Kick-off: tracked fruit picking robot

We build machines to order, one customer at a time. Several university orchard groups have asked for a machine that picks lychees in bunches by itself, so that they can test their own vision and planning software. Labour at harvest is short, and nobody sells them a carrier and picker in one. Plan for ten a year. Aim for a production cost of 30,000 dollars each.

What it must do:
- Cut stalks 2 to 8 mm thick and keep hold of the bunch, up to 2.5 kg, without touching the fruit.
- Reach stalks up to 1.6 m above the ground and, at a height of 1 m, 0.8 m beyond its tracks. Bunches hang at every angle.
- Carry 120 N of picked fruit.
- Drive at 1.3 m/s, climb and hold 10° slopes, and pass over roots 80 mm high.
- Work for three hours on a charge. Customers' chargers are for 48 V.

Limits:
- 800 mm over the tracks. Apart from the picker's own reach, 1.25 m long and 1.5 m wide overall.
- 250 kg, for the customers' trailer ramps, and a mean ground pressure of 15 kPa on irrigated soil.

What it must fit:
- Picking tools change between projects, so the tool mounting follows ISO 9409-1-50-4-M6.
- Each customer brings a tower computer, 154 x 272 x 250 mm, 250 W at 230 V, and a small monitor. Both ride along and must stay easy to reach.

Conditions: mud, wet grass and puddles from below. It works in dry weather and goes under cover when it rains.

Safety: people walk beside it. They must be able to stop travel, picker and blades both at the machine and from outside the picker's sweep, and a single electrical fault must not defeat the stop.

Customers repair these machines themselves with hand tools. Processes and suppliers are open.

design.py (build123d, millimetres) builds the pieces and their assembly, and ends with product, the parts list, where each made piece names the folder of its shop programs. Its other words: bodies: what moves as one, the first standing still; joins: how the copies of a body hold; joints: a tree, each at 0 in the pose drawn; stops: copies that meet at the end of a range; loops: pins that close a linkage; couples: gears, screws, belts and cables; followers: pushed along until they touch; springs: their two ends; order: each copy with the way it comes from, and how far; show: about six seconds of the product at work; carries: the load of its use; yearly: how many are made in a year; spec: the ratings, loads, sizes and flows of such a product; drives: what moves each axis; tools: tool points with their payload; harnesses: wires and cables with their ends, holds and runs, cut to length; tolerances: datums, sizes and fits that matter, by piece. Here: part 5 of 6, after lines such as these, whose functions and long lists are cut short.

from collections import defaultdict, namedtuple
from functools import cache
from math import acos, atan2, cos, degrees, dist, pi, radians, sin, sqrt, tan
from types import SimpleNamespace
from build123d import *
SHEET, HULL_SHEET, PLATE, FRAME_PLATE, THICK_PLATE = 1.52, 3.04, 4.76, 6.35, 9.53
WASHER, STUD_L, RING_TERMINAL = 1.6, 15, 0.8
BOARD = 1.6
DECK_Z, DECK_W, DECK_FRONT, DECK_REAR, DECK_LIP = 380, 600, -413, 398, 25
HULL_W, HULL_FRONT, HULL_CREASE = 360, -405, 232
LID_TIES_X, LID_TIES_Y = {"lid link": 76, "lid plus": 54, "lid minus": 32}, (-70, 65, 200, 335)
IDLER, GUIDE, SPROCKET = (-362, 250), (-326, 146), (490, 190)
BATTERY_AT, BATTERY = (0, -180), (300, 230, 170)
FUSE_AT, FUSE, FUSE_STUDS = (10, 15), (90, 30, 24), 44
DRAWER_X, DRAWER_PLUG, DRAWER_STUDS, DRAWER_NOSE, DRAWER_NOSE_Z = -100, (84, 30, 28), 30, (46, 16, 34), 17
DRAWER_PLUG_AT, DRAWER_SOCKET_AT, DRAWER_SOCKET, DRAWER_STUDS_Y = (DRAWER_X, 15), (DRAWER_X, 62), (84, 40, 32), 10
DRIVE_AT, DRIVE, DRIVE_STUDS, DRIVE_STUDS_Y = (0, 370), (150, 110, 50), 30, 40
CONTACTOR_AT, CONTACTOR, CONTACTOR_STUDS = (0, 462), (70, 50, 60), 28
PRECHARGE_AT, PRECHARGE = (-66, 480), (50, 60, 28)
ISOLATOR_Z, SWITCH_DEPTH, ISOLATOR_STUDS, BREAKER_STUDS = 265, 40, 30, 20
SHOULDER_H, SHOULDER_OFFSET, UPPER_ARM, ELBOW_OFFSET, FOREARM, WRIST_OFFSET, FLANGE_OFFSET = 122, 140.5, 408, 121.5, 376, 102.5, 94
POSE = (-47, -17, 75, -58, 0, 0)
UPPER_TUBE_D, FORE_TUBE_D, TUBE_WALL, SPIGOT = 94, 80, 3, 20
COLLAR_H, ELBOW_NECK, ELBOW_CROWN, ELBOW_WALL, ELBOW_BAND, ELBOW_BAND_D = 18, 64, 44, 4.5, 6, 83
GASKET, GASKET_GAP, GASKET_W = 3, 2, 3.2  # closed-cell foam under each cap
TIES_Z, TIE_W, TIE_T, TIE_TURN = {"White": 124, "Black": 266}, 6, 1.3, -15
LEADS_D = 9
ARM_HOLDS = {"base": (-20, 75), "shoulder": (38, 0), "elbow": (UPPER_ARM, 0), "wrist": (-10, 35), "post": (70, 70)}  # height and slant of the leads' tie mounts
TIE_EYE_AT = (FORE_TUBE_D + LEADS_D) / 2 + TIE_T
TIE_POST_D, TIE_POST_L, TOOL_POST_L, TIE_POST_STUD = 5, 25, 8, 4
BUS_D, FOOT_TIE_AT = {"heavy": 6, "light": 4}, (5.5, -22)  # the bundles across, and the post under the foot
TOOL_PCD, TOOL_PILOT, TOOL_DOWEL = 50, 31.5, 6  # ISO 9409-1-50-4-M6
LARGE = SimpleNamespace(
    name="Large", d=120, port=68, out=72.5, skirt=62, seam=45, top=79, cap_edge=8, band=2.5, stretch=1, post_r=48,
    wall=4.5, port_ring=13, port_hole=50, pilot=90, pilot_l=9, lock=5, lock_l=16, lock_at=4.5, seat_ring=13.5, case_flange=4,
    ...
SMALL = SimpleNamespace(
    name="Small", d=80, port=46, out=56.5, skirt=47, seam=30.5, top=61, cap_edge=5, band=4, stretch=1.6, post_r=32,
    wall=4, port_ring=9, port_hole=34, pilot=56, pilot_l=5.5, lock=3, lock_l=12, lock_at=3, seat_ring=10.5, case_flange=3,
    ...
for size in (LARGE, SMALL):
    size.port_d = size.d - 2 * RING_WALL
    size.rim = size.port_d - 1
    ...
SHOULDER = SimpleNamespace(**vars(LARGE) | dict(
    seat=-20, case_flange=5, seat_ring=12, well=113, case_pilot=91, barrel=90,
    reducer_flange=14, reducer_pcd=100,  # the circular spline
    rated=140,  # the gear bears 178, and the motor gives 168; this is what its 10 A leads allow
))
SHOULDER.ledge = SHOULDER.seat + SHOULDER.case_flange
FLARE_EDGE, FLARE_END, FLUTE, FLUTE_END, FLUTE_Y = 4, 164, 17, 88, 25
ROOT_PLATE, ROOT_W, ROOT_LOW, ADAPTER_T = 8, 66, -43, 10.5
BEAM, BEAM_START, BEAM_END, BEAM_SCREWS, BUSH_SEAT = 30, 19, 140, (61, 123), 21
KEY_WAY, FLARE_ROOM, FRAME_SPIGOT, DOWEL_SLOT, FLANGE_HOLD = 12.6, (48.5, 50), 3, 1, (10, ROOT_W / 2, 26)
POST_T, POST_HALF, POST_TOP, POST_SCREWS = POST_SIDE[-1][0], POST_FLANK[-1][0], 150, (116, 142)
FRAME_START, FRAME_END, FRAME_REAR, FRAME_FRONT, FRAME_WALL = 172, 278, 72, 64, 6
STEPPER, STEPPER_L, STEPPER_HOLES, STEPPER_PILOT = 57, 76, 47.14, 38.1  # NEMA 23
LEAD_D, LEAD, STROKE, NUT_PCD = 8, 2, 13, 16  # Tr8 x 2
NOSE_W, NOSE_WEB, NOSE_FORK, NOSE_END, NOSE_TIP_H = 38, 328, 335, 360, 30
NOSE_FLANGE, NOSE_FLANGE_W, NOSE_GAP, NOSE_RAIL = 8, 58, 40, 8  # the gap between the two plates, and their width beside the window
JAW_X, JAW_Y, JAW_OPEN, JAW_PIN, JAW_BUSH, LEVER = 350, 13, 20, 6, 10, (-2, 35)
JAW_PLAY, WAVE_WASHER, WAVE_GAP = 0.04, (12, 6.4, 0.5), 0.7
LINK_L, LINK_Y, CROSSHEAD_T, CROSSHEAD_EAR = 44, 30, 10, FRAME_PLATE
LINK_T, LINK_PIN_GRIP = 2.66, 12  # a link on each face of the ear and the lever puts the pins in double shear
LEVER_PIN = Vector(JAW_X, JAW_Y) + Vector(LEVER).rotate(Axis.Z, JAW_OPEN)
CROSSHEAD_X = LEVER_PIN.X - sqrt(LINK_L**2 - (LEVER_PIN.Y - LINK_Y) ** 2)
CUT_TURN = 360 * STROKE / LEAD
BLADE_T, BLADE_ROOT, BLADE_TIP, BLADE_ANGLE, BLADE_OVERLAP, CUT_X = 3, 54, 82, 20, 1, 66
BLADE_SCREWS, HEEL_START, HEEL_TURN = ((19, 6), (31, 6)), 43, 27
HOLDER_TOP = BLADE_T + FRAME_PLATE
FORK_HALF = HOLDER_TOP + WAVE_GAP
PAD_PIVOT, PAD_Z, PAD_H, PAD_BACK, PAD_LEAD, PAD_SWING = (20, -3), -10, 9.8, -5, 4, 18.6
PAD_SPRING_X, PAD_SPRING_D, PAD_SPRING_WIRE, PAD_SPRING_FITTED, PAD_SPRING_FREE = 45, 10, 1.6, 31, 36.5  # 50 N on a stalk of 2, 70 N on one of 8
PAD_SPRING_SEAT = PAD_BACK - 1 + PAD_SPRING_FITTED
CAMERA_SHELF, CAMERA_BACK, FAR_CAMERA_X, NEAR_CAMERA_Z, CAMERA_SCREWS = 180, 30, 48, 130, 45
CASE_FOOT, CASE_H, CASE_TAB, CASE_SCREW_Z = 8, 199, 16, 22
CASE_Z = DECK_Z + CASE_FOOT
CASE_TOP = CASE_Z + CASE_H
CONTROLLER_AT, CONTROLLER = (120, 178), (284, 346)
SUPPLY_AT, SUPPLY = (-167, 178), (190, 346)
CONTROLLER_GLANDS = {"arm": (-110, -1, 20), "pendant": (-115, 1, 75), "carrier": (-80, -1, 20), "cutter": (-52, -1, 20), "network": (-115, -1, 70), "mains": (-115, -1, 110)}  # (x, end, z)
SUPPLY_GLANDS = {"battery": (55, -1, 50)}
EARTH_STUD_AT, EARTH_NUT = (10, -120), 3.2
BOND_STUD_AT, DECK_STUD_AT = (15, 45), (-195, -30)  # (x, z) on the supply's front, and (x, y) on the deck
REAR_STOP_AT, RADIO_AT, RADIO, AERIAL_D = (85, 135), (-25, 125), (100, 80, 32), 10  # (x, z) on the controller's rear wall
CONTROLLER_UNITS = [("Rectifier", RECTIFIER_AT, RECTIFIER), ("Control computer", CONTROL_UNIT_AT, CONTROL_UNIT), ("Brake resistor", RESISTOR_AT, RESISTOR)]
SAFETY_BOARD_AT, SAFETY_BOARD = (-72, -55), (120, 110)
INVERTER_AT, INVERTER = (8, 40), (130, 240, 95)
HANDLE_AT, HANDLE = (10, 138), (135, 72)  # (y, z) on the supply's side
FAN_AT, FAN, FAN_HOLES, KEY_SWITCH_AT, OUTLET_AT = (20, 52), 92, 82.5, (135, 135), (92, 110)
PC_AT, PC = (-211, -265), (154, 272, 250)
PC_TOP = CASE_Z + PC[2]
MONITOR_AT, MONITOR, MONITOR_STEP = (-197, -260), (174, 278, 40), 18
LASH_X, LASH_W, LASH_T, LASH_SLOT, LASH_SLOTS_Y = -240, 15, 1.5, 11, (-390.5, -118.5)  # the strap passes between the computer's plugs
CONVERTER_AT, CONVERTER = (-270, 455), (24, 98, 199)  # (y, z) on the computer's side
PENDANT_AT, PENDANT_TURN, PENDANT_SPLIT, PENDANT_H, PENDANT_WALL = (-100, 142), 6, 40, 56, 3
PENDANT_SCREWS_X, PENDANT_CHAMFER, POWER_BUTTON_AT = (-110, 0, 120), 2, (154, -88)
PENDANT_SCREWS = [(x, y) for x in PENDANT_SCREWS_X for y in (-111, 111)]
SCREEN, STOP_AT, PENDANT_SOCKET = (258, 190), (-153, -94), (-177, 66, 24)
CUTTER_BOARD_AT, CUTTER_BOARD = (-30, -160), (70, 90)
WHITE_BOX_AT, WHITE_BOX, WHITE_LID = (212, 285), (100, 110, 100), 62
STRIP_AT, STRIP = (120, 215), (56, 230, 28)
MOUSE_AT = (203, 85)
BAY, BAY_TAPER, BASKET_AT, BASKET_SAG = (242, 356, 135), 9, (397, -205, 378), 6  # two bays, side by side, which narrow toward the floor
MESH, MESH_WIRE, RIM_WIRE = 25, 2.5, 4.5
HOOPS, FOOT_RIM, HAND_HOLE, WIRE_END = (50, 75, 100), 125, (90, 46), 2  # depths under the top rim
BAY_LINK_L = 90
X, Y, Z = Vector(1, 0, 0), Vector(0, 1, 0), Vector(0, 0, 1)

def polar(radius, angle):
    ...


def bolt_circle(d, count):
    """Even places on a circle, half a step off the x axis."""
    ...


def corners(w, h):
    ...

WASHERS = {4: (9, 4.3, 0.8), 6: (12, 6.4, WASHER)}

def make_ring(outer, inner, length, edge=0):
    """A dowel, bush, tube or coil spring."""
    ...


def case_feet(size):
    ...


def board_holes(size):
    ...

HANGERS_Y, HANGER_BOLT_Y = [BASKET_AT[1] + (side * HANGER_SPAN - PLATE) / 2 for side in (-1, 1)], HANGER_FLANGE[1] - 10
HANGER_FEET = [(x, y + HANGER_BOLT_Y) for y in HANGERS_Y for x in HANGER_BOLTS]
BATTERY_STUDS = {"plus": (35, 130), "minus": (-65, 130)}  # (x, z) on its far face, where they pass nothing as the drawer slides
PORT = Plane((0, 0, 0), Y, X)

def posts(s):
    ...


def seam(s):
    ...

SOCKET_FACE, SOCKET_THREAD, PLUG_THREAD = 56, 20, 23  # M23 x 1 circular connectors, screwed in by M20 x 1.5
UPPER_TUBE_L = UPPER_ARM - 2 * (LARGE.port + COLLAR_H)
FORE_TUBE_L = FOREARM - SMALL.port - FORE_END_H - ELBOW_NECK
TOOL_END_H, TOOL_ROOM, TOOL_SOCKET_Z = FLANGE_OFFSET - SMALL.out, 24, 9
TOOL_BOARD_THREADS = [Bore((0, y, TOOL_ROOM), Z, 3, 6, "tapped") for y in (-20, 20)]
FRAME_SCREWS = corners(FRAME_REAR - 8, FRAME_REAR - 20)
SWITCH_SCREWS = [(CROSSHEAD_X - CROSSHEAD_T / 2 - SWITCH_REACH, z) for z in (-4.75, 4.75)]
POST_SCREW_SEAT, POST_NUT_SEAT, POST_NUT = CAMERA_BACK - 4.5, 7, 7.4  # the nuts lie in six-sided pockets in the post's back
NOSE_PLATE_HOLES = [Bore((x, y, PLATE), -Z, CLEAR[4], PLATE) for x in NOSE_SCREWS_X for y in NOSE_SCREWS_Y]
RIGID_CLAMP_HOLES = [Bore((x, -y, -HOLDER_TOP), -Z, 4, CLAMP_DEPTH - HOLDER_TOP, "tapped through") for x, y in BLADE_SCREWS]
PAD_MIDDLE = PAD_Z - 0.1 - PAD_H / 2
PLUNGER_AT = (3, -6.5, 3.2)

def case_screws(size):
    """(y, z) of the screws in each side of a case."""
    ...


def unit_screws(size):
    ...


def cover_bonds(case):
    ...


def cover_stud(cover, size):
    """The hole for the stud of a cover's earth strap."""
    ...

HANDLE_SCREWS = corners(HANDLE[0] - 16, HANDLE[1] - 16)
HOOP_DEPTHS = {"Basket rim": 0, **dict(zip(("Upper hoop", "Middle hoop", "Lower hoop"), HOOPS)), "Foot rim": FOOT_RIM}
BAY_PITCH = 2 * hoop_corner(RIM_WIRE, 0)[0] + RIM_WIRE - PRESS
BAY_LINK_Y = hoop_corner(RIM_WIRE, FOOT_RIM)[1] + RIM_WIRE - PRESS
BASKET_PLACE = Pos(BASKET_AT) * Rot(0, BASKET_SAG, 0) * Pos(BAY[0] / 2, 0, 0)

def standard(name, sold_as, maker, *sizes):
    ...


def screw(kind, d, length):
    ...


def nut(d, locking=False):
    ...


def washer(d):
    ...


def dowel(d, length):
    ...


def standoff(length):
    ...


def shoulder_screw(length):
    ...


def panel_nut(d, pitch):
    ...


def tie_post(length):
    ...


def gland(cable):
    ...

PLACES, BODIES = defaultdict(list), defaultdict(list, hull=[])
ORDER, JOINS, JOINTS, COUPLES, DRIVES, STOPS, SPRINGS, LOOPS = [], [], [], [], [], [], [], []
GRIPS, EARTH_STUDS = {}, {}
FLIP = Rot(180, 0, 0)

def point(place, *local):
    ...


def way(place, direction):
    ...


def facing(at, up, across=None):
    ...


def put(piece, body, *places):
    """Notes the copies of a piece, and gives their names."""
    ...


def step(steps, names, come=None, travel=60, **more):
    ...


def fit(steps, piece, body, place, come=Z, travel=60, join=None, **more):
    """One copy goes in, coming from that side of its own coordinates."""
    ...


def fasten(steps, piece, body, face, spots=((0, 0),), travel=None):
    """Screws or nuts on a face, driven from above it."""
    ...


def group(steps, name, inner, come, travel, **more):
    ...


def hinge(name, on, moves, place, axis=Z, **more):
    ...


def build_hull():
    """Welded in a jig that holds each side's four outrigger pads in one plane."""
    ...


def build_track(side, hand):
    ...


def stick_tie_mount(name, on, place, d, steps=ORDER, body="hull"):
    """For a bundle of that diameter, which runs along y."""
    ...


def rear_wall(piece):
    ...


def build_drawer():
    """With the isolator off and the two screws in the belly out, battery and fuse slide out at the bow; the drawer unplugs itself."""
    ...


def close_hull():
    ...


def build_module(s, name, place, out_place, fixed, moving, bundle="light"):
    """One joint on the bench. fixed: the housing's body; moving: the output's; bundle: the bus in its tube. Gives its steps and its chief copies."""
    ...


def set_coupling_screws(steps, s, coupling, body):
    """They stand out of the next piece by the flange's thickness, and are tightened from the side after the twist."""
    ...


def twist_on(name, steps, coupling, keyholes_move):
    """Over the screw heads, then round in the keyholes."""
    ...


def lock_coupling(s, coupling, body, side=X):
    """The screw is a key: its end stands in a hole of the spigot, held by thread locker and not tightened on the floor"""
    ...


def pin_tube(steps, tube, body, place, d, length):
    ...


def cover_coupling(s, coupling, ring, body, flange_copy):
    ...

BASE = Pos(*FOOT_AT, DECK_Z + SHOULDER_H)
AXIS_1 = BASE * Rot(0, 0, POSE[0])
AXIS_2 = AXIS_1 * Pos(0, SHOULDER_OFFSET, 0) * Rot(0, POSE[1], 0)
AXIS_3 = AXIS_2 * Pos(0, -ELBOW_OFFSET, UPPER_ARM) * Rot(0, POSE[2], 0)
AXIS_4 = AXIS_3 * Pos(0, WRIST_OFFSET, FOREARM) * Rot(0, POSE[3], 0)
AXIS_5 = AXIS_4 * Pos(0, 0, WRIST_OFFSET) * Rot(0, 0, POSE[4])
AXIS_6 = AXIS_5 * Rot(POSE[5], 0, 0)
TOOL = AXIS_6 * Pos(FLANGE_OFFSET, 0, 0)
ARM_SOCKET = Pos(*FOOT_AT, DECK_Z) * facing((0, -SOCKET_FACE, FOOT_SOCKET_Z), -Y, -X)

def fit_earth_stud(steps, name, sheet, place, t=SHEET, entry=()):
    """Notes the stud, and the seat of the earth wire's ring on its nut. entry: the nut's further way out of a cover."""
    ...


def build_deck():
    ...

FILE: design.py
def build_arm():
    links = ["hull", "shoulder", "upper arm", "forearm", "wrist 1", "wrist 2", "tool"]
    axes = [("base", AXIS_1, Z), ("shoulder", AXIS_2, Y), ("elbow", AXIS_3, Y), ("wrist pitch", AXIS_4, -Y), ("wrist yaw", AXIS_5, -Z), ("wrist roll", AXIS_6, -X)]
    for k, (name, place, axis) in enumerate(axes):
        drawn = POSE[k] * sum(axis)
        hinge(name, links[k], links[k + 1], place, axis, range=[-175 - drawn, 175 - drawn])  # the arm's own; the control computer keeps it off the carrier
    modules = [
        build_module(LARGE, "base", AXIS_1 * Rot(0, 0, 90), BASE, "shoulder", "hull", "heavy"),
        build_module(SHOULDER, "shoulder", AXIS_2 * facing((0, 0, 0), Y, Z), AXIS_1 * facing((0, SHOULDER_OFFSET, 0), Y, Z), "upper arm", "shoulder", "heavy"),
        build_module(LARGE, "elbow", AXIS_2 * facing((0, 0, UPPER_ARM), Y, -Z), AXIS_3 * facing((0, ELBOW_OFFSET, 0), Y, -Z), "upper arm", "forearm"),
        build_module(SMALL, "wrist pitch", AXIS_3 * facing((0, 0, FOREARM), -Y, -Z), AXIS_4 * facing((0, -WRIST_OFFSET, 0), -Y, -Z), "forearm", "wrist 1"),
        build_module(SMALL, "wrist yaw", AXIS_4 * facing((0, 0, 0), -Z, -Y), AXIS_5 * facing((0, 0, -WRIST_OFFSET), -Z, -X), "wrist 1", "wrist 2"),
        build_module(SMALL, "wrist roll", AXIS_5 * facing((0, 0, 0), -X, -Z), AXIS_6 * facing((0, 0, 0), -X, -Z), "wrist 2", "tool"),
    ]
    base, shoulder, elbow, pitch, yaw, roll = modules
    for m in (base, shoulder):
        set_coupling_screws(ORDER, LARGE, m.coupling, m.moving)
        twist_on(f"{m.name} joint", m.steps, m.coupling, True)
        lock_coupling(LARGE, m.coupling, m.moving)

    bench, ports = [], [m.place * PORT.offset(LARGE.port).location for m in (shoulder, elbow)]
    tube = fit(bench, "Upper arm tube", "upper arm", ports[0] * Pos(0, 0, COLLAR_H))
    for port in ports:
        fit(bench, "Collar", "upper arm", port, -Z, join=(tube, "glue"))
    pin_tube(bench, tube, "upper arm", ports[0] * Pos(0, 0, COLLAR_H), UPPER_TUBE_D, UPPER_TUBE_L)
    for name, steps, port in (("upper arm", bench, ports[0]), ("elbow joint", elbow.steps, ports[1])):
        group(ORDER, name, steps, way(AXIS_2, Z), 30)
        for spot in bolt_circle(LARGE.keyhole_pcd, LARGE.n):
            step(ORDER, put(screw("Cap", 4, 16), "upper arm", port * Pos(*spot, 8)), path=[way(port, Z * 100), way(port, Vector(spot) * 3)])
        lock_coupling(LARGE, port, "upper arm", Y)

    bench, port = [], pitch.place * PORT.offset(SMALL.port).location
    tube = fit(bench, "Forearm tube", "forearm", AXIS_3 * Pos(0, 0, ELBOW_NECK))
    fit(bench, "Elbow band", "forearm", AXIS_3 * Pos(0, 0, ELBOW_NECK), join=(tube, "press"), in_place="wound")  # a closed band, stretched on
    fit(bench, "Elbow bend", "forearm", AXIS_3, -Z, join=(tube, "glue"))
    end = fit(bench, "Forearm end", "forearm", port, -Z, join=(tube, "glue"))
    pin_tube(bench, tube, "forearm", AXIS_3 * Pos(0, 0, ELBOW_NECK), FORE_TUBE_D, FORE_TUBE_L)
    set_coupling_screws(bench, LARGE, elbow.coupling, "forearm")
    twist_on("forearm", bench, elbow.coupling, False)
    lock_coupling(LARGE, elbow.coupling, "forearm")

    bench, face = [], roll.coupling * FLIP
    fit(bench, "Tool end", "tool", face)
    spots = [hole.at[:2] for hole in TOOL_BOARD_THREADS]
    fasten(bench, standoff(8), "tool", face * Pos(0, 0, TOOL_ROOM) * FLIP, spots)
    fit(bench, "Tool board", "tool", face * Pos(0, 0, TOOL_ROOM - 8) * FLIP)
    top = face * Pos(0, 0, TOOL_ROOM - 8 - BOARD) * FLIP
    fasten(bench, screw("Button", 3, 6), "tool", top, spots[1:])
    (post,) = fasten(bench, tie_post(TOOL_POST_L), "tool", top, spots[:1])
    GRIPS["tool post"] = {"tie": post, "at": point(top, 0, spots[0][1] + (TIE_POST_D + BUS_D["light"]) / 2, TOOL_POST_L / 2), "along": way(top, X)}
    fit(bench, "Tool socket", "tool", face * facing((1 - SMALL.d / 2, 0, TOOL_SOCKET_Z), -X), travel=15)
    for name, steps, coupling, body in (("wrist pitch joint", pitch.steps, port, "forearm"), ("wrist yaw joint", yaw.steps, pitch.coupling, "wrist 1"),
                                        ("wrist roll joint", roll.steps, yaw.coupling, "wrist 2"), ("tool end", bench, roll.coupling, "tool")):
        set_coupling_screws(steps, SMALL, coupling, body)
        twist_on(name, steps, coupling, False)
        lock_coupling(SMALL, coupling, body, Y if coupling is port else X)

    cover_coupling(SMALL, port, "Small sliding ring", "forearm", (end, "forearm"))
    for m in modules:
        cover_coupling(m.s, m.coupling, f"{'Tool' if m is roll else 'Base' if m is base else m.s.name} sliding ring", m.fixed, (m.flange, m.moving))
        step(ORDER, put(f"{m.s.name} cap gasket", m.fixed, m.place * seam(m.s).offset((GASKET_GAP - GASKET) / 2).location), way(m.place, Z))
        fit(ORDER, f"{m.s.name} joint cap", m.fixed, m.place)
        fasten(ORDER, screw("Button", 3, 8), m.fixed, m.place * Pos(0, 0, m.s.cap_seat + 3), posts(m.s), 25)
    return modules


def build_jaw(steps, side, hand):
    """The right jaw is the left one turned over. A wave washer behind each presses the blades flat on flat."""
    body, bench, half = f"{hand} jaw", [], TOOL * Rot(90 - 90 * side, 0, 0)
    jaw = half * Pos(JAW_X, JAW_Y) * Rot(0, 0, JAW_OPEN)
    holder = fit(bench, "Blade holder", body, jaw * Pos(0, 0, BLADE_T))
    fit(bench, "Jaw bush", body, jaw * Pos(0, 0, 0.1 - FORK_HALF), join=(holder, "press"))
    fit(bench, "Blade", body, jaw, -Z)
    hinge(body, "tool", body, jaw, range=[-JAW_OPEN - 1, 0])
    if side < 0:
        fit(bench, "Rigid clamp", body, jaw * FLIP, -Z)
        fasten(bench, screw("Button", 4, 20), body, jaw * FLIP, [hole.at[:2] for hole in RIGID_CLAMP_HOLES])
    else:
        frame = fit(bench, "Clamp frame", body, jaw, -Z)
        fasten(bench, screw("Button", 4, 16), body, jaw * Pos(0, 0, HOLDER_TOP), BLADE_SCREWS)
        seat = jaw * facing((PAD_SPRING_X, PAD_SPRING_SEAT, PAD_MIDDLE), -Y)
        spring = fit(bench, "Clamp spring", body, seat)
        pad = fit(bench, "Pressure plate", "pressure plate", jaw, -Y)
        fasten(bench, shoulder_screw(10), body, jaw * Pos(*PAD_PIVOT, PAD_Z) * FLIP, travel=25)
        hinge("pressure plate", body, "pressure plate", jaw * Pos(*PAD_PIVOT, PAD_MIDDLE), range=[0, PAD_SWING])
        SPRINGS.append({"copy": spring, "from": [body, seat.position], "to": ["pressure plate", point(seat, 0, 0, PAD_SPRING_FITTED)]})
        STOPS.extend({"joint": "pressure plate", "at": angle, "between": [pad, frame]} for angle in (0, PAD_SWING))
    group(steps, body, bench, way(half, Y), 80)
    fit(steps, standard("Wave washer M6", "DIN137 M6", make_ring, *WAVE_WASHER), "tool", half * Pos(JAW_X, JAW_Y, FORK_HALF - WAVE_WASHER[2]), Y, 20)
    fit(steps, dowel(JAW_PIN, NOSE_TIP_H), "tool", half * Pos(JAW_X, JAW_Y, -NOSE_TIP_H / 2), join=("Nose-1", "press"))
    place = half * facing((CROSSHEAD_X, LINK_Y, BLADE_T + CROSSHEAD_EAR / 2), Z, LEVER_PIN - Vector(CROSSHEAD_X, LINK_Y))
    for link, face in ((f"{hand} outer link", place), (f"{hand} inner link", place * FLIP)):
        fit(steps, "Jaw link", link, face * Pos(0, 0, (CROSSHEAD_EAR + LINK_PIN_GRIP) / 4 - LINK_T / 2))
        hinge(link, "crosshead", link, place, -Z, range=[-8, 3])
        LOOPS.append({"between": [link, body], "at": point(place, LINK_L, 0), "axis": way(place, -Z)})
    for owner, eye in (("crosshead", place), (body, place * Pos(LINK_L, 0))):  # the nut is tight on the screw's shoulder, and leaves the links free
        shoulder = eye * Pos(0, 0, -LINK_PIN_GRIP / 2)
        fasten(steps, shoulder_screw(LINK_PIN_GRIP), owner, shoulder, travel=24)
        fasten(steps, washer(4), owner, shoulder * FLIP)
        fasten(steps, nut(4, True), owner, shoulder * FLIP * Pos(0, 0, WASHERS[4][2]))


def build_tool():
    head, slide = [], []
    ahead, behind = (lambda x: TOOL * Plane.YZ.offset(x).location), (lambda x: TOOL * Plane.YZ.offset(x).location * FLIP)
    plates, spots = [TOOL * turn * Pos(0, 0, NOSE_GAP / 2) for turn in (Rot(), FLIP)], [hole.at[:2] for hole in NOSE_PLATE_HOLES]
    fit(head, "Nose flange", "tool", TOOL)
    for plate in plates:
        fit(head, "Nose plate", "tool", plate, travel=20)
        fasten(head, screw("Cap", 4, 12), "tool", plate * Pos(0, 0, PLATE), spots[:2])
    fit(head, "Nose", "tool", TOOL, X, 20)
    for plate in plates:
        fasten(head, screw("Cap", 4, 12), "tool", plate * Pos(0, 0, PLATE), spots[2:])
    fit(slide, "Crosshead", "crosshead", TOOL * Pos(CROSSHEAD_X, 0))
    lead_nut = fit(slide, "Lead nut", "crosshead", ahead(CROSSHEAD_X + CROSSHEAD_T / 2))
    fasten(slide, screw("Cap", 3, 12), "crosshead", ahead(CROSSHEAD_X + CROSSHEAD_T / 2 + 3.5), [(0, -NUT_PCD / 2), (0, NUT_PCD / 2)])
    group(head, "crosshead", slide, way(TOOL, Y), 70)
    fit(head, "Motor frame", "tool", TOOL, -X)
    face = ahead(FRAME_END - FRAME_WALL)
    motor = put("Stepper", "tool", face) + put("Lead screw", "lead screw", face)
    step(head, motor, way(TOOL, -X), 180)
    fasten(head, screw("Cap", 4, 20), "tool", ahead(FRAME_END + NOSE_FLANGE), corners(STEPPER_HOLES, STEPPER_HOLES))
    side = TOOL * facing((SWITCH_SCREWS[0][0], NOSE_FLANGE_W / 2, 0), Y, X)
    plunger = side * facing(Vector(PLUNGER_AT) + X * 0.2, X)
    step(head, put("Limit switch", "tool", side) + put("Switch plunger", "switch plunger", plunger), way(side, Z))
    JOINTS.append({"name": "switch plunger", "type": "slide", "on": "tool", "moves": "switch plunger", "at": plunger.position, "axis": way(TOOL, X), "range": [0, 1]})
    fasten(head, screw("Cap", 2, 10), "tool", side * Pos(0, 0, 6.4), [(0, z) for _, z in SWITCH_SCREWS])
    hinge("cutter", "tool", "lead screw", face, -Z, range=[0, CUT_TURN])
    JOINTS.append({"name": "crosshead", "type": "slide", "on": "tool", "moves": "crosshead", "at": point(TOOL, CROSSHEAD_X, 0), "axis": way(TOOL, X), "range": [0, STROKE]})
    COUPLES.append({"follows": "crosshead", "drive": "cutter", "ratio": LEAD / 360, "between": [lead_nut, motor[1]]})
    DRIVES.append({"joint": "cutter", "by": motor, "rated": 1.2, "peak": 1.7, "speed": 1800})
    build_jaw(head, 1, "left")
    build_jaw(head, -1, "right")

    fit(ORDER, dowel(TOOL_DOWEL, 12), "tool", ahead(-7) * Pos(0, -TOOL_PCD / 2), join=("Tool end-1", "press"))
    fit(ORDER, "Wrist adapter", "tool", TOOL, X)
    for piece, x in (("Flange bush", 0), (washer(6), ADAPTER_T), (screw("Cap", 6, 20), ADAPTER_T + WASHER)):
        fasten(ORDER, piece, "tool", ahead(x), bolt_circle(TOOL_PCD, 4), FRAME_START + 10)
    bench, sides = [], [TOOL * Rot(angle, 0, 0) for angle in (-90, 90)]
    fit(bench, "Beam", "tool", ahead(BEAM_START))
    for x in BEAM_SCREWS:
        step(bench, put("Slot nut", "tool", *[side * Pos(x, 0, BEAM / 2 - 2.2) for side in sides]), way(TOOL, X), 120)
    group(ORDER, "beam", bench, way(TOOL, X), FRAME_START)
    for side in sides:
        fasten(ORDER, "Beam bush", "tool", side * Pos(0, 0, BEAM / 2), [(x, 0) for x in BEAM_SCREWS], 16)
        fasten(ORDER, screw("Button", 6, 16), "tool", side * Pos(0, 0, BUSH_SEAT + WASHER), [(x, 0) for x in BEAM_SCREWS], 24)
    group(ORDER, "cutter", head, way(TOOL, X), 30)
    fasten(ORDER, screw("Tapping", 2.9, 19), "tool", behind(FLARE_END), FRAME_SCREWS)

    bench, pair = [], [(0, -CAMERA_SCREWS / 2), (0, CAMERA_SCREWS / 2)]
    fit(bench, "Camera holder", "tool", TOOL)
    fit(bench, "Far camera", "tool", TOOL * Pos(FAR_CAMERA_X, 0, CAMERA_SHELF))
    fasten(bench, screw("Cap", 3, 10), "tool", TOOL * Pos(FAR_CAMERA_X, 0, CAMERA_SHELF - 5) * FLIP, pair)
    group(ORDER, "cameras", bench, way(TOOL, Z), 60)
    fasten(ORDER, nut(4, True), "tool", behind(POST_NUT_SEAT), [(0, -z) for z in POST_SCREWS])
    fasten(ORDER, screw("Cap", 4, 25), "tool", ahead(POST_SCREW_SEAT), [(0, z) for z in POST_SCREWS], 32)
    fit(ORDER, "Near camera", "tool", TOOL * Pos(CAMERA_BACK, 0, NEAR_CAMERA_Z), X)
    fasten(ORDER, screw("Cap", 3, 10), "tool", TOOL * facing((CAMERA_BACK - 5, 0, NEAR_CAMERA_Z), -X, Z), pair)


def tie_arm():
    """The holds of the tool's leads: on the fronts of four housings, behind the camera post, and under the forearm."""
    for name, on, body, frame, out, reach in (
        ("base", "Large joint housing-1", "shoulder", AXIS_1, X, LARGE.d / 2),
        ("shoulder", "Shoulder joint housing-1", "upper arm", AXIS_2, X, LARGE.port_d / 2),
        ("elbow", "Large joint housing-2", "upper arm", AXIS_2, X, LARGE.d / 2),
        ("wrist", "Small joint housing-2", "wrist 1", AXIS_4, X, SMALL.d / 2),
        ("post", "Wrist adapter-1", "tool", TOOL, -X, 0),
    ):
        z, slant = ARM_HOLDS[name]
        stick_tie_mount(name, on, frame * Pos(reach, 0, z) * Rot(-slant, 0, 0) * facing((0, 0, 0), out, Y), LEADS_D, body=body)
    stick_tie_mount("flange", "Wrist adapter-1", TOOL * facing(FLANGE_HOLD, Y, X), 5, body="tool")
    for colour, z in TIES_Z.items():
        place = AXIS_3 * Pos(0, 0, z) * Rot(0, 0, TIE_TURN)
        tie = fit(ORDER, f"{colour} cable tie", "forearm", place, join=("Forearm tube-1", "tie"), in_place="tied")
        GRIPS[f"{colour.lower()} tie"] = {"by": tie, "at": point(place, TIE_EYE_AT, 0), "along": way(place, Z)}


CABLE_D = {"arm": 10, "pendant": 10, "carrier": 6, "cutter": 6, "network": 6, "mains": 7, "battery": 10, "outlet": 10, "lid link": 6, "lid plus": 5.5, "lid minus": 5.5}
CONTROLLER_PLACE, SUPPLY_PLACE = Pos(*CONTROLLER_AT, CASE_Z), Pos(*SUPPLY_AT, CASE_Z)
PENDANT = Pos(*PENDANT_AT, CASE_TOP) * Rot(0, 0, PENDANT_TURN)

ADAPTER_PLACE = Pos(STRIP_AT[0] + 18, STRIP_AT[1] - 12, CASE_TOP + STRIP[2])
SERIAL_PLACE = facing((-224, DECK_FRONT, DECK_Z + 2), -Y, (0.45, 0, -1))
MOUSE_PLACE = Pos(*MOUSE_AT, CASE_TOP) * Rot(0, 0, 10)


def fit_gland(steps, cable, wall, t=SHEET):
    (copy,) = fasten(steps, gland(CABLE_D[cable]), "hull", wall)
    fasten(steps, panel_nut(16, 1.5), "hull", wall * Pos(0, 0, -t) * FLIP)
    GRIPS[cable] = {"by": copy, "at": point(wall, 0, 0, 8.5), "along": way(wall, Z)}


def close_earth_stud(steps, name, entry=()):
    seat = EARTH_STUDS[name][1] * Pos(0, 0, RING_TERMINAL)  # over the earth wire's ring
    step(steps, put(nut(4, True), "hull", seat), path=[way(seat, Z * 12), *entry])


def bonded_cover(piece, place, case, size):
    """The stud is clinched into the bare sheet, and masked when that is coated. Gives the first steps of the cover's bench."""
    bench, hole = [], cover_stud(piece, size)
    fit_earth_stud(bench, piece, fit(bench, piece, "hull", place), case * facing(hole.at, hole.along, Z), entry=[-Z * CASE_H])
    close_earth_stud(bench, piece, [-Z * CASE_H])
    return bench


def fit_rear_stops(steps):
    """A second mushroom for whoever walks behind, and the receiver of the operator's radio stop."""
    button, radio = (CONTROLLER_PLACE * facing((x, CONTROLLER[1] / 2, z), Y, X) for x, z in (REAR_STOP_AT, RADIO_AT))
    step(steps, put("Stop collar", "hull", button) + put("Stop mushroom", "hull", button), Y)
    fasten(steps, panel_nut(16, 1), "hull", button * Pos(0, 0, -SHEET) * FLIP, travel=35)
    fit(steps, "Radio stop", "hull", radio * Pos(0, 0, -SHEET) * FLIP)
    fasten(steps, screw("Button", 4, 8), "hull", radio, unit_screws(RADIO))


def build_case(name, place, size, glands, units, board=None):
    bench = []
    base = fit(bench, f"{name} base", "hull", place)
    if board:
        for post in fasten(bench, standard("Clinch standoff", "STANDOFF M3x10", make_ring, 4.2, 3, 10), "hull", place * Pos(*SAFETY_BOARD_AT), board_holes(SAFETY_BOARD)):
            JOINS.append([post, base, "press"])
        fit(bench, board, "hull", place * Pos(*SAFETY_BOARD_AT, 10))
        fasten(bench, screw("Button", 3, 6), "hull", place * Pos(*SAFETY_BOARD_AT, 10 + BOARD), board_holes(SAFETY_BOARD))
    for cable, (x, end, z) in glands.items():
        fit_gland(bench, cable, place * facing((x, end * size[1] / 2, z), Y * end))
    fit_earth_stud(bench, name, base, place * Pos(*EARTH_STUD_AT))
    for cover, (at, *_) in cover_bonds(name).items():
        fit_earth_stud(bench, f"{cover} strap", base, place * Pos(*at))
    if size == SUPPLY:
        fit_earth_stud(bench, "Bond", base, place * facing((BOND_STUD_AT[0], SHEET - size[1] / 2, BOND_STUD_AT[1]), -Y, X))
    for piece, at, unit in units:
        fit(bench, piece, "hull", place * Pos(*at, SHEET), travel=210)
        fasten(bench, screw("Button", 4, 8), "hull", place * Pos(*at) * FLIP, unit_screws(unit))
    for cover in cover_bonds(name):
        close_earth_stud(bench, f"{cover} strap")
    if size == CONTROLLER:
        fit_rear_stops(bench)
    fasten(ORDER, "Case foot", "hull", place * Pos(0, 0, -CASE_FOOT), case_feet(size))
    group(ORDER, name.lower(), bench, Z, 60)
    fasten(ORDER, screw("Cap", 5, 16), "hull", place * Pos(0, 0, SHEET), case_feet(size))
    for earth in (name, "Bond", "Deck") if size == SUPPLY else (name,):
        close_earth_stud(ORDER, earth)


def screw_case_side(place, size, side):
    fasten(ORDER, screw("Tapping", 3.5, 9.5), "hull", place * facing((side * size[0] / 2, 0, 0), X * side, Y * side), [(side * y, z) for y, z in case_screws(size)])


def build_cases():
    build_case("Supply", SUPPLY_PLACE, SUPPLY, SUPPLY_GLANDS, [("Inverter", INVERTER_AT, INVERTER)])
    bench, wall = bonded_cover("Supply cover", SUPPLY_PLACE, SUPPLY_PLACE, SUPPLY), lambda at, out=0: SUPPLY_PLACE * facing((-SUPPLY[0] / 2 - out, *at), -X, -Y)
    fit(bench, "Flush handle", "hull", wall(HANDLE_AT))
    fasten(bench, screw("Tapping", 3.5, 9.5), "hull", wall(HANDLE_AT, 2), HANDLE_SCREWS)
    fit(bench, "Fan", "hull", wall(FAN_AT, -SHEET), -Z)
    fit(bench, "Fan guard", "hull", wall(FAN_AT))
    fasten(bench, screw("Tapping", 3.5, 16), "hull", wall(FAN_AT, 4), corners(FAN_HOLES, FAN_HOLES))
    fit(bench, "Key switch", "hull", wall(KEY_SWITCH_AT))
    fasten(bench, panel_nut(22, 1), "hull", wall(KEY_SWITCH_AT, -SHEET) * FLIP, travel=35)
    fit_gland(bench, "outlet", wall(OUTLET_AT))
    group(ORDER, "supply cover", bench, Z, 210)
    screw_case_side(SUPPLY_PLACE, SUPPLY, -1)
    group(ORDER, "supply side", bonded_cover("Supply side", SUPPLY_PLACE * Plane.YZ.offset(SUPPLY[0] / 2 - SHEET).location, SUPPLY_PLACE, SUPPLY), X, 60)
    screw_case_side(SUPPLY_PLACE, SUPPLY, 1)
    build_case("Controller", CONTROLLER_PLACE, CONTROLLER, CONTROLLER_GLANDS, CONTROLLER_UNITS, "Safety board")
    group(ORDER, "controller cover", bonded_cover("Controller cover", CONTROLLER_PLACE, CONTROLLER_PLACE, CONTROLLER), Z, 210)
    for side in (-1, 1):
        screw_case_side(CONTROLLER_PLACE, CONTROLLER, side)
    fasten(ORDER, standoff(8), "hull", Pos(*CUTTER_BOARD_AT, DECK_Z), board_holes(CUTTER_BOARD))
    fit(ORDER, "Cutter board", "hull", Pos(*CUTTER_BOARD_AT, DECK_Z + 8))
    fasten(ORDER, screw("Button", 3, 6), "hull", Pos(*CUTTER_BOARD_AT, DECK_Z + 8 + BOARD), board_holes(CUTTER_BOARD))


def build_pendant():
    bench, top, socket = [], [], PENDANT * facing(PENDANT_SOCKET, -X)
    fit(bench, "Pendant back", "hull", PENDANT)
    fit(bench, "Pendant socket", "hull", socket)
    fasten(bench, panel_nut(SOCKET_THREAD, 1.5), "hull", socket * Pos(0, 0, -PENDANT_WALL) * FLIP)
    bezel = fit(top, "Pendant bezel", "hull", PENDANT)
    fit(top, "Touch panel", "hull", PENDANT * Pos(0, 0, PENDANT_H - PENDANT_WALL - 18), -Z, join=(bezel, "glue"))
    stop = PENDANT * Pos(*STOP_AT, PENDANT_H)
    step(top, put("Stop collar", "hull", stop) + put("Stop mushroom", "hull", stop), Z)
    fit(top, "Power button", "hull", PENDANT * Pos(*POWER_BUTTON_AT, PENDANT_H))
    fasten(top, panel_nut(16, 1), "hull", PENDANT * Pos(0, 0, PENDANT_H - PENDANT_WALL) * FLIP, [(x, -y) for x, y in (STOP_AT, POWER_BUTTON_AT)], 35)
    group(bench, "pendant bezel", top, Z, 60)
    fasten(bench, screw("Tapping", 3.5, 16), "hull", PENDANT * Pos(0, 0, PENDANT_SPLIT - 8) * FLIP, PENDANT_SCREWS)
    group(ORDER, "pendant", bench, Z, 60)
    JOINS.extend(["Pendant back-1", cover, "rests"] for cover in ("Supply cover-1", "Controller cover-1"))
    fit(ORDER, "Pendant plug", "hull", socket)


def load_deck():
    pc = fit(ORDER, "Computer", "hull", Pos(*PC_AT, CASE_Z), join=("Deck-1", "rests"))
    place = Pos(*MONITOR_AT, PC_TOP)
    step(ORDER, put("Monitor", "hull", place) + put("Monitor glass", "hull", place * Pos(0, 0, MONITOR[2] - 3)), Z)
    JOINS.append(["Monitor-1", pc, "rests"])
    strap = fit(ORDER, "Computer strap", "hull", Pos(LASH_X, 0), join=("Monitor-1", "tie"), in_place="tied")
    JOINS.append([strap, "Deck-1", "tie"])
    supply = fit(ORDER, "Cutter supply", "hull", Pos(PC_AT[0] - PC[0] / 2, *CONVERTER_AT), -X, join=(pc, "glue"))  # double-sided tape
    tape = fit(ORDER, "Tape", "hull", Pos(0, CONVERTER_AT[0] - 32), join=(supply, "glue"), in_place="wound")
    JOINS.append([tape, "Deck-1", "glue"])
    stick_tie_mount("cutter mains", pc, facing((PC_AT[0] - PC[0] / 2, -150, CONVERTER_AT[1] + 160), -X, Z), 6)
    strip = fit(ORDER, "Power strip", "hull", Pos(*STRIP_AT, CASE_TOP), join=("Controller cover-1", "rests"))
    fit(ORDER, "Mains adapter", "hull", ADAPTER_PLACE, join=(strip, "rests"))  # held by its pins in an outlet
    fit(ORDER, "Serial converter", "hull", SERIAL_PLACE, join=("Deck-1", "glue"))  # double-sided tape
    fit(ORDER, "Mouse", "hull", MOUSE_PLACE, join=("Controller cover-1", "rests"))
    box = fit(ORDER, "White box", "hull", Pos(*WHITE_BOX_AT, CASE_TOP), join=("Controller cover-1", "rests"))
    fit(ORDER, "White lid", "hull", Pos(*WHITE_BOX_AT, CASE_TOP + WHITE_BOX[2]), join=(box, "rests"))
    fit(ORDER, "Arm plug", "hull", ARM_SOCKET)


def build_bay(place):
    """The stirrups are spot welded to hoops and rims, and each end has a framed hand hole. Gives its steps, and its top and foot rims."""
    steps, hoops, turns = [], {}, (Rot(), Rot(0, 0, 180))
    row = lambda span: [MESH * (k - round(span / MESH) / 2) for k in range(1, round(span / MESH))]
    lengthwise = lambda piece, low: put(piece, "hull", *[place * Pos(x, 0) * Rot(0, 0, 90) for x in row(BAY[0]) if (abs(x) < HAND_HOLE[0] / 2) == low])
    long, low, short = lengthwise("Long stirrup", False), lengthwise("Low stirrup", True), put("Short stirrup", "hull", *[place * Pos(0, y) for y in row(BAY[1])])
    step(steps, long + low)
    step(steps, short, way(place, Z), 150)
    for piece, depth in HOOP_DEPTHS.items():
        hoops[depth] = fit(steps, piece, "hull", place * Pos(0, 0, -depth), -Z, 150)
        JOINS.extend([hoops[depth], stirrup, "weld"] for stirrup in long + short + low * bool(depth))
    handles = [fit(steps, "Basket handle", "hull", place * turn * Pos(0, (BAY[1] + MESH_WIRE - RIM_WIRE) / 2), -Y, 20, (hoops[0], "weld")) for turn in turns]
    for turn, beside in zip(turns, (long[len(long) // 2 :], long[: len(long) // 2])):
        half = fit(steps, "Half hoop", "hull", place * turn * Pos(0, 0, -MESH), X, 90)
        JOINS.extend([half, wire, "weld"] for wire in beside + handles)
    return steps, hoops[0], hoops[FOOT_RIM]


def build_basket():
    bench, rim, foot = build_bay(BASKET_PLACE)
    outer, outer_rim, outer_foot = build_bay(BASKET_PLACE * Pos(BAY_PITCH, 0))
    group(bench, "outer bay", outer, way(BASKET_PLACE, X), 30)
    JOINS.append([rim, outer_rim, "weld"])
    for side, y in zip((-1, 1), HANGERS_Y):
        link = fit(bench, "Bay link", "hull", BASKET_PLACE * facing(((BAY_PITCH - BAY_LINK_L) / 2, side * BAY_LINK_Y, -FOOT_RIM), X, Y * side), X, 20)
        hanger = fit(bench, "Basket hanger", "hull", Pos(0, y), -X, 20)
        JOINS.extend([*pair, "weld"] for pair in ((link, foot), (link, outer_foot), (hanger, rim), (hanger, foot)))
    group(ORDER, "basket", bench, X, 160)
    fasten(ORDER, screw("Button", 6, 16), "hull", Pos(0, 0, DECK_Z), HANGER_FEET)


build_hull()
build_track(-1, "right")
build_track(1, "left")
close_hull()
build_drawer()
build_deck()
build_basket()
build_cases()
MODULES = build_arm()
build_tool()
tie_arm()
build_pendant()
load_deck()


# ---------------------------------------------------------------- Wiring
#
# 48 V 62 A   battery > 100 A fuse > drawer connector > isolator, which trips at 80 A > contactor > track drive (40 A) > two gearmotors with their brakes and encoders,
#             and isolator > 30 A breaker > inverter (22 A); a charger of up to 15 A feeds the battery through the socket and breaker in the rear wall
#             at each enable the precharge unit fills the drive's DC link through 33 ohm (1.6 A, 0.25 s), and only then closes the contactor;
#             the drive reads the contactor's mirror contact, and reports a weld, which bars the next reset
# 230 V 4 A   inverter with its RCD, switched by the key and cooled by the fan > power strip > rectifier, computer, cutter supply, monitor's adapter
#             both cases, each of their three covers and the deck are bonded to the inverter's earth
# 48 V 12 A   rectifier > fuse F2 > two DC power relays of the safety board > arm cable > bus through the three large drive boards
#             > 5 A fuse on the elbow's board > wrist boards > tool board; the control computer keeps the six joints within these currents
#             each drive board runs its joint's motor and brake and reads both encoder rings; CAN comes from the control computer
#             a chopper on the safety board puts what the braking arm feeds back into the brake resistor, and empties the bus at a stop
# 48 V 2 A    fuse F1 > control computer, pendant, radio stop and two stop loops; each loop runs through the pendant's mushroom, the controller's
#             and the radio stop to a force-guided relay; either relay opens the power relays, the track contactor and the cutter's supply,
#             until the control computer is told to reset them
# 24 V 4 A    cutter supply > cutter board > stop contacts > stepper and limit switch; commands come through the serial converter
# 5 V 1 A     computer > both cameras, mouse and serial converter

FREE_LENGTHS = {  # from each end or hold to the next
    "base motor": [60], "shoulder motor": [60], "elbow motor": [60], "wrist pitch motor": [50], "wrist yaw motor": [50], "wrist roll motor": [50],
    "base brake": [26], "shoulder brake": [26], "elbow brake": [26], "wrist pitch brake": [40], "wrist yaw brake": [40], "wrist roll brake": [40],
    "foot bus": [22, 180, 29], "shoulder bus": [34, 190, 22], "upper arm bus": [34, 400, 34], "forearm bus": [33, 545, 32],
    "wrist yaw bus": [32, 135, 36], "wrist roll bus": [34, 135, 32], "tool bus": [30, 130, 55], "tool socket": [45],
    "battery plus": [130], "fuse to drawer": [52], "battery minus": [140], "drawer to isolator": [230, 450], "isolator to contactor": [108], "contactor to drive": [89], "drawer to drive": [180, 205],
    "inverter tap": [28], "charge tap": [28], "charge leads": [45, 120, 250], "precharge": [75, 140], "contactor coil": [45], "contactor feedback": [160],
    "inverter feed": [100, 255, 66, 83, 137, 137, 137, 305, 67, 115, 137, 137, 137, 245], "carrier link": [73, 225, 100, 137, 137, 137, 110, 205, 165],
    "right gearmotor": [315], "right encoder": [235], "left gearmotor": [315], "left encoder": [235], "supply cover bond": [380], "supply side bond": [400], "controller cover bond": [400],
    "fan": [105], "key switch": [320], "inverter outlet": [555, 435, 250, 60, 140], "deck bond": [85], "controller mains": [525, 120, 180, 190],
    "rectifier": [54], "brake resistor": [95], "control computer": [55], "arm cable": [69, 560], "cutter stop": [73, 180],
    "pendant cable": [775, 90, 115, 100, 60, 75, 180], "pendant": [135, 250], "power button": [65],
    "network": [1200, 265], "computer mains": [370, 630], "cutter mains": [69, 655], "cutter supply": [505],
    "video": [848], "monitor supply": [565], "mouse": [685], "converter": [145], "serial": [570],
    "tool leads": [160, 215, 68, 222, 82, 170, 600, 340, 145, 390, 374, 390, 570, 120, 220, 225, 255],
}
HARNESSES, HERE = [], Pos()
BUS = (("+48V", "red"), ("GND", "black"), ("CANH", "white"), ("CANL", "blue"))
PHASES = (("U", "yellow"), ("V", "green"), ("W", "blue"))
MAINS = (("L", "brown"), ("N", "blue"), ("PE", "green-yellow"))


def harness(name, after, ends, runs, cover=None, dressed=False, **more):
    lengths, laid = iter(FREE_LENGTHS.get(name, ())), []
    for run in runs:
        via = [item for stop in run[:-1] for item in ([stop, next(lengths, 0)] if isinstance(stop, str) else [stop])] + run[-1:]
        laid.append({word: value for word, value in (("via", via), ("cover", cover), ("dressed", dressed)) if value})
    HARNESSES.append({"name": name, **({"after": after} if after else {}), "ends": ends, "runs": laid, **more})


def on_board(board, ref, **more):
    return {"board": board, "ref": ref, **more}


def on_unit(copy, by, at, out, row=X, place=HERE, **more):
    return {"on": copy, "by": by, "at": point(place, at), "out": way(place, out), "row": way(place, row), **more}


def strip(at, along):
    return {"by": "strip", "at": at, "along": along}


def led(place, *spots):
    return [point(place, spot) for spot in spots]


def straight(nets, size, amps, a="a", b="b", first=1):
    """Pin for pin."""
    return [[net, f"{a}.{k}", f"{b}.{k}", f"{size} {colour}", amps] for k, (net, colour) in enumerate(nets, first)]


def cable(kind, d, nets=(), amps=0.5, a="a", b="b"):
    cores = [[net, str(k), str(k), colour, 0.1 if net.startswith(("CAN", "STOP", "PE", "HOME")) else amps] for k, (net, colour) in enumerate(nets, 1)]
    return {"kind": kind, "d": d, "from": a, "to": b, **({"cores": cores} if nets else {"amps": amps})}


def lead(name, a, via, b, kind, after=None, dressed=False, **holds):
    harness(name, after, {"a": a, "b": b}, [["a", *via, "b"]], dressed=dressed, cables=[kind], holds=holds)


def through_tube(m):
    """From the grommet in the drive board down the hollow shaft."""
    return [f"{m.name} grommet", *led(m.place, (0, 0, 0), (0, 0, -m.s.out))]


def through_port(m):
    """From the drive board down to the tie post beside the brake, and out of the side port."""
    lane = (m.s.case_d + m.s.d) / 4 - 2
    return [point(m.place, lane - 3, 0, m.s.board_z + 3), f"{m.name} post", *led(m.place, (lane + 4, 0, m.s.bearing_z), (m.s.port - 2, 0, 8 if m.s is SHOULDER else 1))]


def bus(name, after, a, via, b, heavy):
    """It is gripped on both sides of each joint, and twists in a braided sleeve between the grips. The heavy bus has two wires for each pole, which share a cup at the foot's socket."""
    wires = straight(BUS[:2], "AWG20 silicone", 5) + straight(BUS[2:], "AWG24 silicone", 0.1, first=3)
    if heavy:
        poles = enumerate((1, 1, 3, 2, 2, 4), 1)
        wires = [[BUS[pole - 1][0], f"a.{pin}", f"b.{pin if 'board' in b else pole}", f"AWG{18 if pole < 3 else 24} silicone {BUS[pole - 1][1]}", 6 if pole < 3 else 0.1] for pin, pole in poles]
        a, b = ({**end, "amps": 6.5} if "board" in end else end for end in (a, b))  # a Micro-Fit contact on AWG18, in a housing of six
    first, last = (k for k, stop in enumerate(via) if isinstance(stop, str))
    runs = [["a", *via[: first + 1]], via[first : last + 1], [*via[last:], "b"]]
    holds = {via[k]: {**GRIPS[via[k]], "after": after if "tie" in GRIPS[via[k]] else end["after"]} for k, end in ((first, a), (last, b))}
    harness(name, after, {"a": a, "b": b}, runs, "twisted", wires=wires, holds=holds)
    HARNESSES[-1]["runs"][1]["cover"] = "braid"


def wire_arm():
    for m in MODULES:
        s, y = m.s, -m.s.brake_d / 2 - 3.5
        coil = on_unit(m.stator, "lead", (0, max(2.8 - s.stator / 2, -s.lead_r - 1.5), s.stack_z + s.stack + s.winding), Z, place=m.place)
        harness(f"{m.name} motor", f"@{m.name} board", {"a": coil, "b": on_board(m.board, "J3", fitted_in_place=True)}, [["a", *led(m.place, (0, -s.lead_r - 1, s.case_end), (1, y, s.board_z - 8)), "b"]],
                wires=straight(PHASES, "AWG22 PTFE" if s is SMALL else "AWG16 PTFE", 4.4 if s is SMALL else 10))
        coil, via = on_unit(m.brake, "lead", (6, 3 - s.brake_d / 2, s.brake_top), Z, place=m.place), [(2, y, s.board_z)]
        if s is SMALL:  # the encoder ring covers this brake, whose leads leave at its side
            coil = on_unit(m.brake, "lead", (*polar(s.brake_d / 2, -72), s.brake_top - 5), (*polar(1, -72), 0), place=m.place)
            via = [(7, y - 4, s.brake_top), (2, y - 6, s.board_z - 3), (0, y - 3, s.board_z + 4)]
        harness(f"{m.name} brake", f"@{m.name} board", {"a": coil, "b": on_board(m.board, "J4")}, [["a", *led(m.place, *via), "b"]],
                wires=straight((("+48V", "red"), ("BRAKE", "black")), "AWG26 PTFE", 0.1))
    base, shoulder, elbow, pitch, yaw, roll = MODULES
    mouth = lambda m, ref, **more: on_board(m.board, ref, out=way(m.place, (*polar(1, m.s.sockets[ref][2]), 0)), **more)
    tube, port = (lambda m, **more: mouth(m, "J1", fitted_in_place=True, **more)), (lambda m, **more: mouth(m, "J2", **more))
    foot = on_unit("Arm socket-1", "solder", (0, 0, -9), -Z, place=ARM_SOCKET, pitch=3.5)
    bus("foot bus", "Arm socket-1", tube(base, after="@base joint"), [*through_tube(base), "foot post"], foot, True)
    benched = lambda m: GRIPS[f"{m.name} post"]["tie"]  # each joint comes off the bench with its port's bus tied in
    bus("shoulder bus", benched(base), port(base, after="@base board"), through_port(base) + through_tube(shoulder)[::-1], tube(shoulder, after="@shoulder joint"), True)
    bus("upper arm bus", "@elbow joint", port(shoulder), through_port(shoulder) + through_port(elbow)[::-1], port(elbow), True)
    bus("forearm bus", benched(pitch), mouth(elbow, "J5", fitted_in_place=True, after="@wrist pitch joint"),
        through_tube(elbow) + led(AXIS_3, (0, 10, 12), (0, 0, 80)) + through_port(pitch)[::-1], port(pitch, after="@wrist pitch board"), False)
    HARNESSES[-1]["wires"][0][0] = "+48VW>+48V"  # from behind the wrist's fuse
    for before, after in ((pitch, yaw), (yaw, roll)):
        bus(f"{after.name} bus", benched(after), tube(before, after=f"@{after.name} joint"), through_tube(before) + through_port(after)[::-1], port(after, after=f"@{after.name} board"), False)
    bus("tool bus", "Tool socket-1", tube(roll, after="@tool end"), [*through_tube(roll), *led(PLACES["Tool board"][0], (-7, -3, 9), (-11, -10, 6)), "tool post", point(PLACES["Tool board"][0], 9, -8, 5)], on_board("Tool board-1", "J1"), False)
    socket = on_unit("Tool socket-1", "lead", (0, 0, -8), -Z, place=PLACES["Tool socket"][0])
    harness("tool socket", "Tool socket-1", {"a": socket, "b": on_board("Tool board-1", "J2", fitted_in_place=True)}, [["a", "b"]],
            wires=straight((("+12V", "brown"), ("GND", "blue"), ("OUT", "black"), ("IN", "white")), "AWG28 PTFE", 0.5))


def stud(piece, side, out, stacked=0):
    """A ring on a stud of a unit on the floor or in the drawer."""
    size, apart, y = {"Fuse holder": (FUSE, FUSE_STUDS, 0), "Drawer plug": (DRAWER_PLUG, DRAWER_STUDS, 0), "Drawer socket": (DRAWER_SOCKET, DRAWER_STUDS, DRAWER_STUDS_Y),
                      "Contactor": (CONTACTOR, CONTACTOR_STUDS, 0), "Track drive": (DRIVE, DRIVE_STUDS, DRIVE_STUDS_Y)}[piece]
    return on_unit(f"{piece}-1", "ring M6", (side * apart / 2, y, size[2] + stacked), out, Z, PLACES[piece][0])


def wall_stud(piece, side, out, stacked=0):
    """A ring on a stud of the isolator or of a breaker."""
    by, apart = ("ring M6", ISOLATOR_STUDS) if piece == "Isolator" else ("ring M5", BREAKER_STUDS)
    return on_unit(f"{piece}-1", by, point(rear_wall(piece), side * apart / 2, 0, -SWITCH_DEPTH - stacked), out, -Y)


def wire_hull():
    last = "Charge socket-1"
    pole = lambda name: on_unit("Battery-1", "ring M6", (BATTERY_STUDS[name][0], BATTERY[1] / 2 + 4, BATTERY_STUDS[name][1]), -Z, Y, PLACES["Battery"][0])
    switch = lambda side: wall_stud("Isolator", side, -Z)
    drive = lambda by, x, y, **more: on_unit("Track drive-1", by, (x, y, DRIVE[2]), Z, place=PLACES["Track drive"][0], **more)  # all its terminals look up at the hatch
    precharge = lambda by, y, **more: on_unit("Precharge unit-1", by, (-4, y, PRECHARGE[2]), Z, Y, PLACES["Precharge unit"][0], **more)
    spades = lambda side: on_unit("Contactor-1", "spade 4.8", (side * (CONTACTOR[0] / 2 - 12), 0, 45), X * side, Y, PLACES["Contactor"][0], pitch=12)
    for name, after, net, a, via, b in (
        ("battery plus", "Drawer plug-1", "BAT+", pole("plus"), [(34, -45, 168)], stud("Fuse holder", 1, -Y)),
        ("fuse to drawer", "Drawer plug-1", "BAT+", stud("Fuse holder", -1, -X), [], stud("Drawer plug", 1, X)),
        ("battery minus", "Drawer plug-1", "BAT-", pole("minus"), [(-92, -44, 172)], stud("Drawer plug", -1, -Y)),
        ("drawer to isolator", last, "BAT+", stud("Drawer socket", 1, X), [(10, 95, 135), "tie", (84, 305, 119), (86, 430, 120), (70, 495, 140), (22, 516, 200)], switch(1)),
        ("isolator to contactor", last, "BAT+", switch(-1), [(-15, 517, 205)], stud("Contactor", -1, Y)),
        ("contactor to drive", last, "BAT+", stud("Contactor", 1, X), [(54, 436, 172)], stud("Track drive", 1, X)),
        ("drawer to drive", last, "BAT-", stud("Drawer socket", -1, Y), [(-70, 150, 128), "tie", (-15, 300, 168)], stud("Track drive", -1, -Y)),
    ):
        harness(name, after, {"a": a, "b": b}, [["a", *via, "b"]], holds={"tie": GRIPS[name]} if name in GRIPS else {},
                wires=[[net, "a.1", "b.1", f"16 mm2 silicone {'red' if '+' in net else 'black'}", 40 if name == "contactor to drive" else 62]])
    for name, side, amps in (("Inverter", -1, 22), ("Charge", 1, 15)):
        ends = {"a": wall_stud("Isolator", side, X * side, 1.5), "b": wall_stud(f"{name} breaker", -side, -X * side)}
        harness(f"{name.lower()} tap", last, ends, [["a", "b"]], wires=[["BAT+", "a.1", "b.1", "16 mm2 silicone red", amps]])
    ends = {"a": on_unit("Charge socket-1", "solder", (0, 0, -18), -Z, place=PLACES["Charge socket"][0], pitch=8), "plus": wall_stud("Charge breaker", 1, Z), "minus": stud("Track drive", -1, (1, -1, 0), 3)}
    harness("charge leads", last, ends, [["a", "fork", (105, 480, 300), (85, 505, 305), "plus"], ["fork", (105, 450, 262), (65, 392, 205), (20, 388, 172), "minus"]],
            holds={"fork": {"at": (128, 505, 272), "along": (-1, -2, 0)}},
            wires=[["BAT+", "a.1", "plus.1", "2.5 mm2 silicone red", 15], ["BAT-", "a.2", "minus.1", "2.5 mm2 silicone black", 15]])
    ends = {"a": precharge("lead", 2), "in": stud("Contactor", -1, -X, 1.5), "out": stud("Contactor", 1, Y, 1.5)}
    harness("precharge", last, ends, [["a", (-58, 470, 172), "in"], ["a", (-55, 500, 160), (0, 505, 160), (16, 492, 172), "out"]], wires=[["BAT+", f"a.{k}", f"{end}.1", "AWG18 silicone red", 1.6] for k, end in ((1, "in"), (2, "out"))])
    cores = (("ENABLE", "red"), *BUS[1:])
    harness("contactor coil", last, {"a": precharge("lead", -18), "b": spades(-1)}, [["a", "b"]], wires=straight((("COIL", "red"), BUS[1]), "AWG22", 0.2))
    harness("contactor feedback", last, {"a": spades(1), "b": drive("pluggable 3.81 2", 52, 10)}, [["a", (70, 450, 165), (72, 400, 205), "b"]], "twisted", wires=straight((("MIRROR", "white"), BUS[1]), "AWG22", 0.1))
    for k, (side, hand) in enumerate(((-1, "right"), (1, "left")), 1):
        motor, tail = f"Gearmotor-{k}", Vector(side * (HULL_W / 2 - 55), SPROCKET[0] - 235, SPROCKET[1])
        ends = {"a": on_unit(motor, "lead", tail - Z * 20, -Y), "b": drive("ferrule", side * 44, -12, pitch=6)}
        harness(f"{hand} gearmotor", last, ends, [["a", (side * 85, 205, 178), (side * 35, 255, 205), (side * 30, 320, 232), "b"]], "sleeve",
                wires=straight(PHASES, "AWG14 silicone", 16) + straight((("BRAKE+", "red"), ("BRAKE-", "black")), "AWG22 silicone", 0.3, first=4))
        lead(f"{hand} encoder", on_unit(motor, "lead", tail + Vector(side * 10, 0, 18), -Y), [(side * 100, 212, 212), (side * 62, 255, 218), (side * 52, 300, 218)],
             drive("pluggable 3.81 6", side * 47, -42, keyed="by a coding pin"), cable("encoder cable 6x0.14 screened", 4.5, amps=0.2), last)

    feed = {"a": wall_stud("Inverter breaker", -1, -Z), "b": stud("Track drive", -1, -X, 1.5),
            "c": on_unit("Inverter-1", "ferrule", (45, -INVERTER[1] / 2, 45), -Y, place=PLACES["Inverter"][0], pitch=9, after="@supply cover")}
    ties = lambda name: [f"{name} {k + 1}" for k in range(len(LID_TIES_Y))]
    under_lid = lambda *names: {hold: GRIPS[hold] for name in names for hold in (name, *ties(name))}
    harness("inverter feed", "@lid", feed, [
        ["c", "gland", (-90, -65, 432), (10, -100, 425), "fork"],
        ["fork", "lid plus", *ties("lid plus"), (10, 420, 275), (-60, 470, 225), (-82, 500, 215), "a"],
        ["fork", "lid minus", *ties("lid minus"), (-20, 392, 285), (-62, 410, 215), "b"]],
        holds={"gland": {**GRIPS["battery"], "after": "@supply cover"}, "fork": {"at": (48, -148, 395), "along": (0, 1, 2)}, **under_lid("lid plus", "lid minus")},
        wires=[["BAT+", "a.1", "c.1", "6 mm2 silicone red", 22], ["BAT-", "b.1", "c.2", "6 mm2 silicone black", 22]])
    HARNESSES[-1]["runs"][0]["cover"] = "sleeve"
    link = {"a": on_board("Safety board-1", "J4", after="@controller", fitted_in_place=True), "b": strip((45, 425, 280), (-1, 1, -1)),
            "enable": precharge("pluggable 3.81 2", 20, keyed="by a coding pin"), "can": drive("pluggable 3.81 4", -45, 14)}
    harness("carrier link", "@lid", link, [["a", "gland", (55, -75, 412), (70, -135, 405), "lid link", *ties("lid link"), "b", (-40, 480, 205), (-66, 497, 180), "enable"], ["b", (0, 425, 235), (-38, 392, 205), "can"]],
            holds={"gland": {**GRIPS["carrier"], "after": "@controller"}, **under_lid("lid link")}, cables=[cable("2x2x0.34 twisted cable", CABLE_D["carrier"], cores, 0.2)],
            wires=straight(cores[:2], "AWG22", 0.2, "b", "enable") + straight(cores, "AWG22", 0.1, "b", "can"))


def earth_ring(name, out):
    copy, seat = EARTH_STUDS[name]
    return on_unit(copy, "ring M4", (0, 0, 0), out, Z, seat)


def mains_entry(name, after, far, outside, grip, d, jacket_end, unit, inside, case):
    """A mains cable through its gland: live and neutral to the unit, earth to the case's stud and from there to the unit."""
    holds = {"gland": GRIPS[grip], **({"tie": GRIPS[name]} if name in GRIPS else {})}
    harness(name, after, {"a": far, "b": jacket_end, "unit": unit, "earth": earth_ring(case, -X)}, [["a", *outside, "gland", *inside, "b", "unit"], ["b", "earth"]], holds=holds,
            cables=[cable("3x1.5 grey mains cable" if d > 8 else "3x1 mains cable", d, MAINS, 4)],
            wires=straight(MAINS[:2], "1 mm2", 4, "b", "unit") + [["PE", end, "earth.1", "1 mm2 green-yellow"] for end in ("b.3", "unit.3")])


def outlet(y, **more):
    return on_unit("Power strip-1", "C13", (0, y, STRIP[2]), Z, X, PLACES["Power strip"][0], **more)
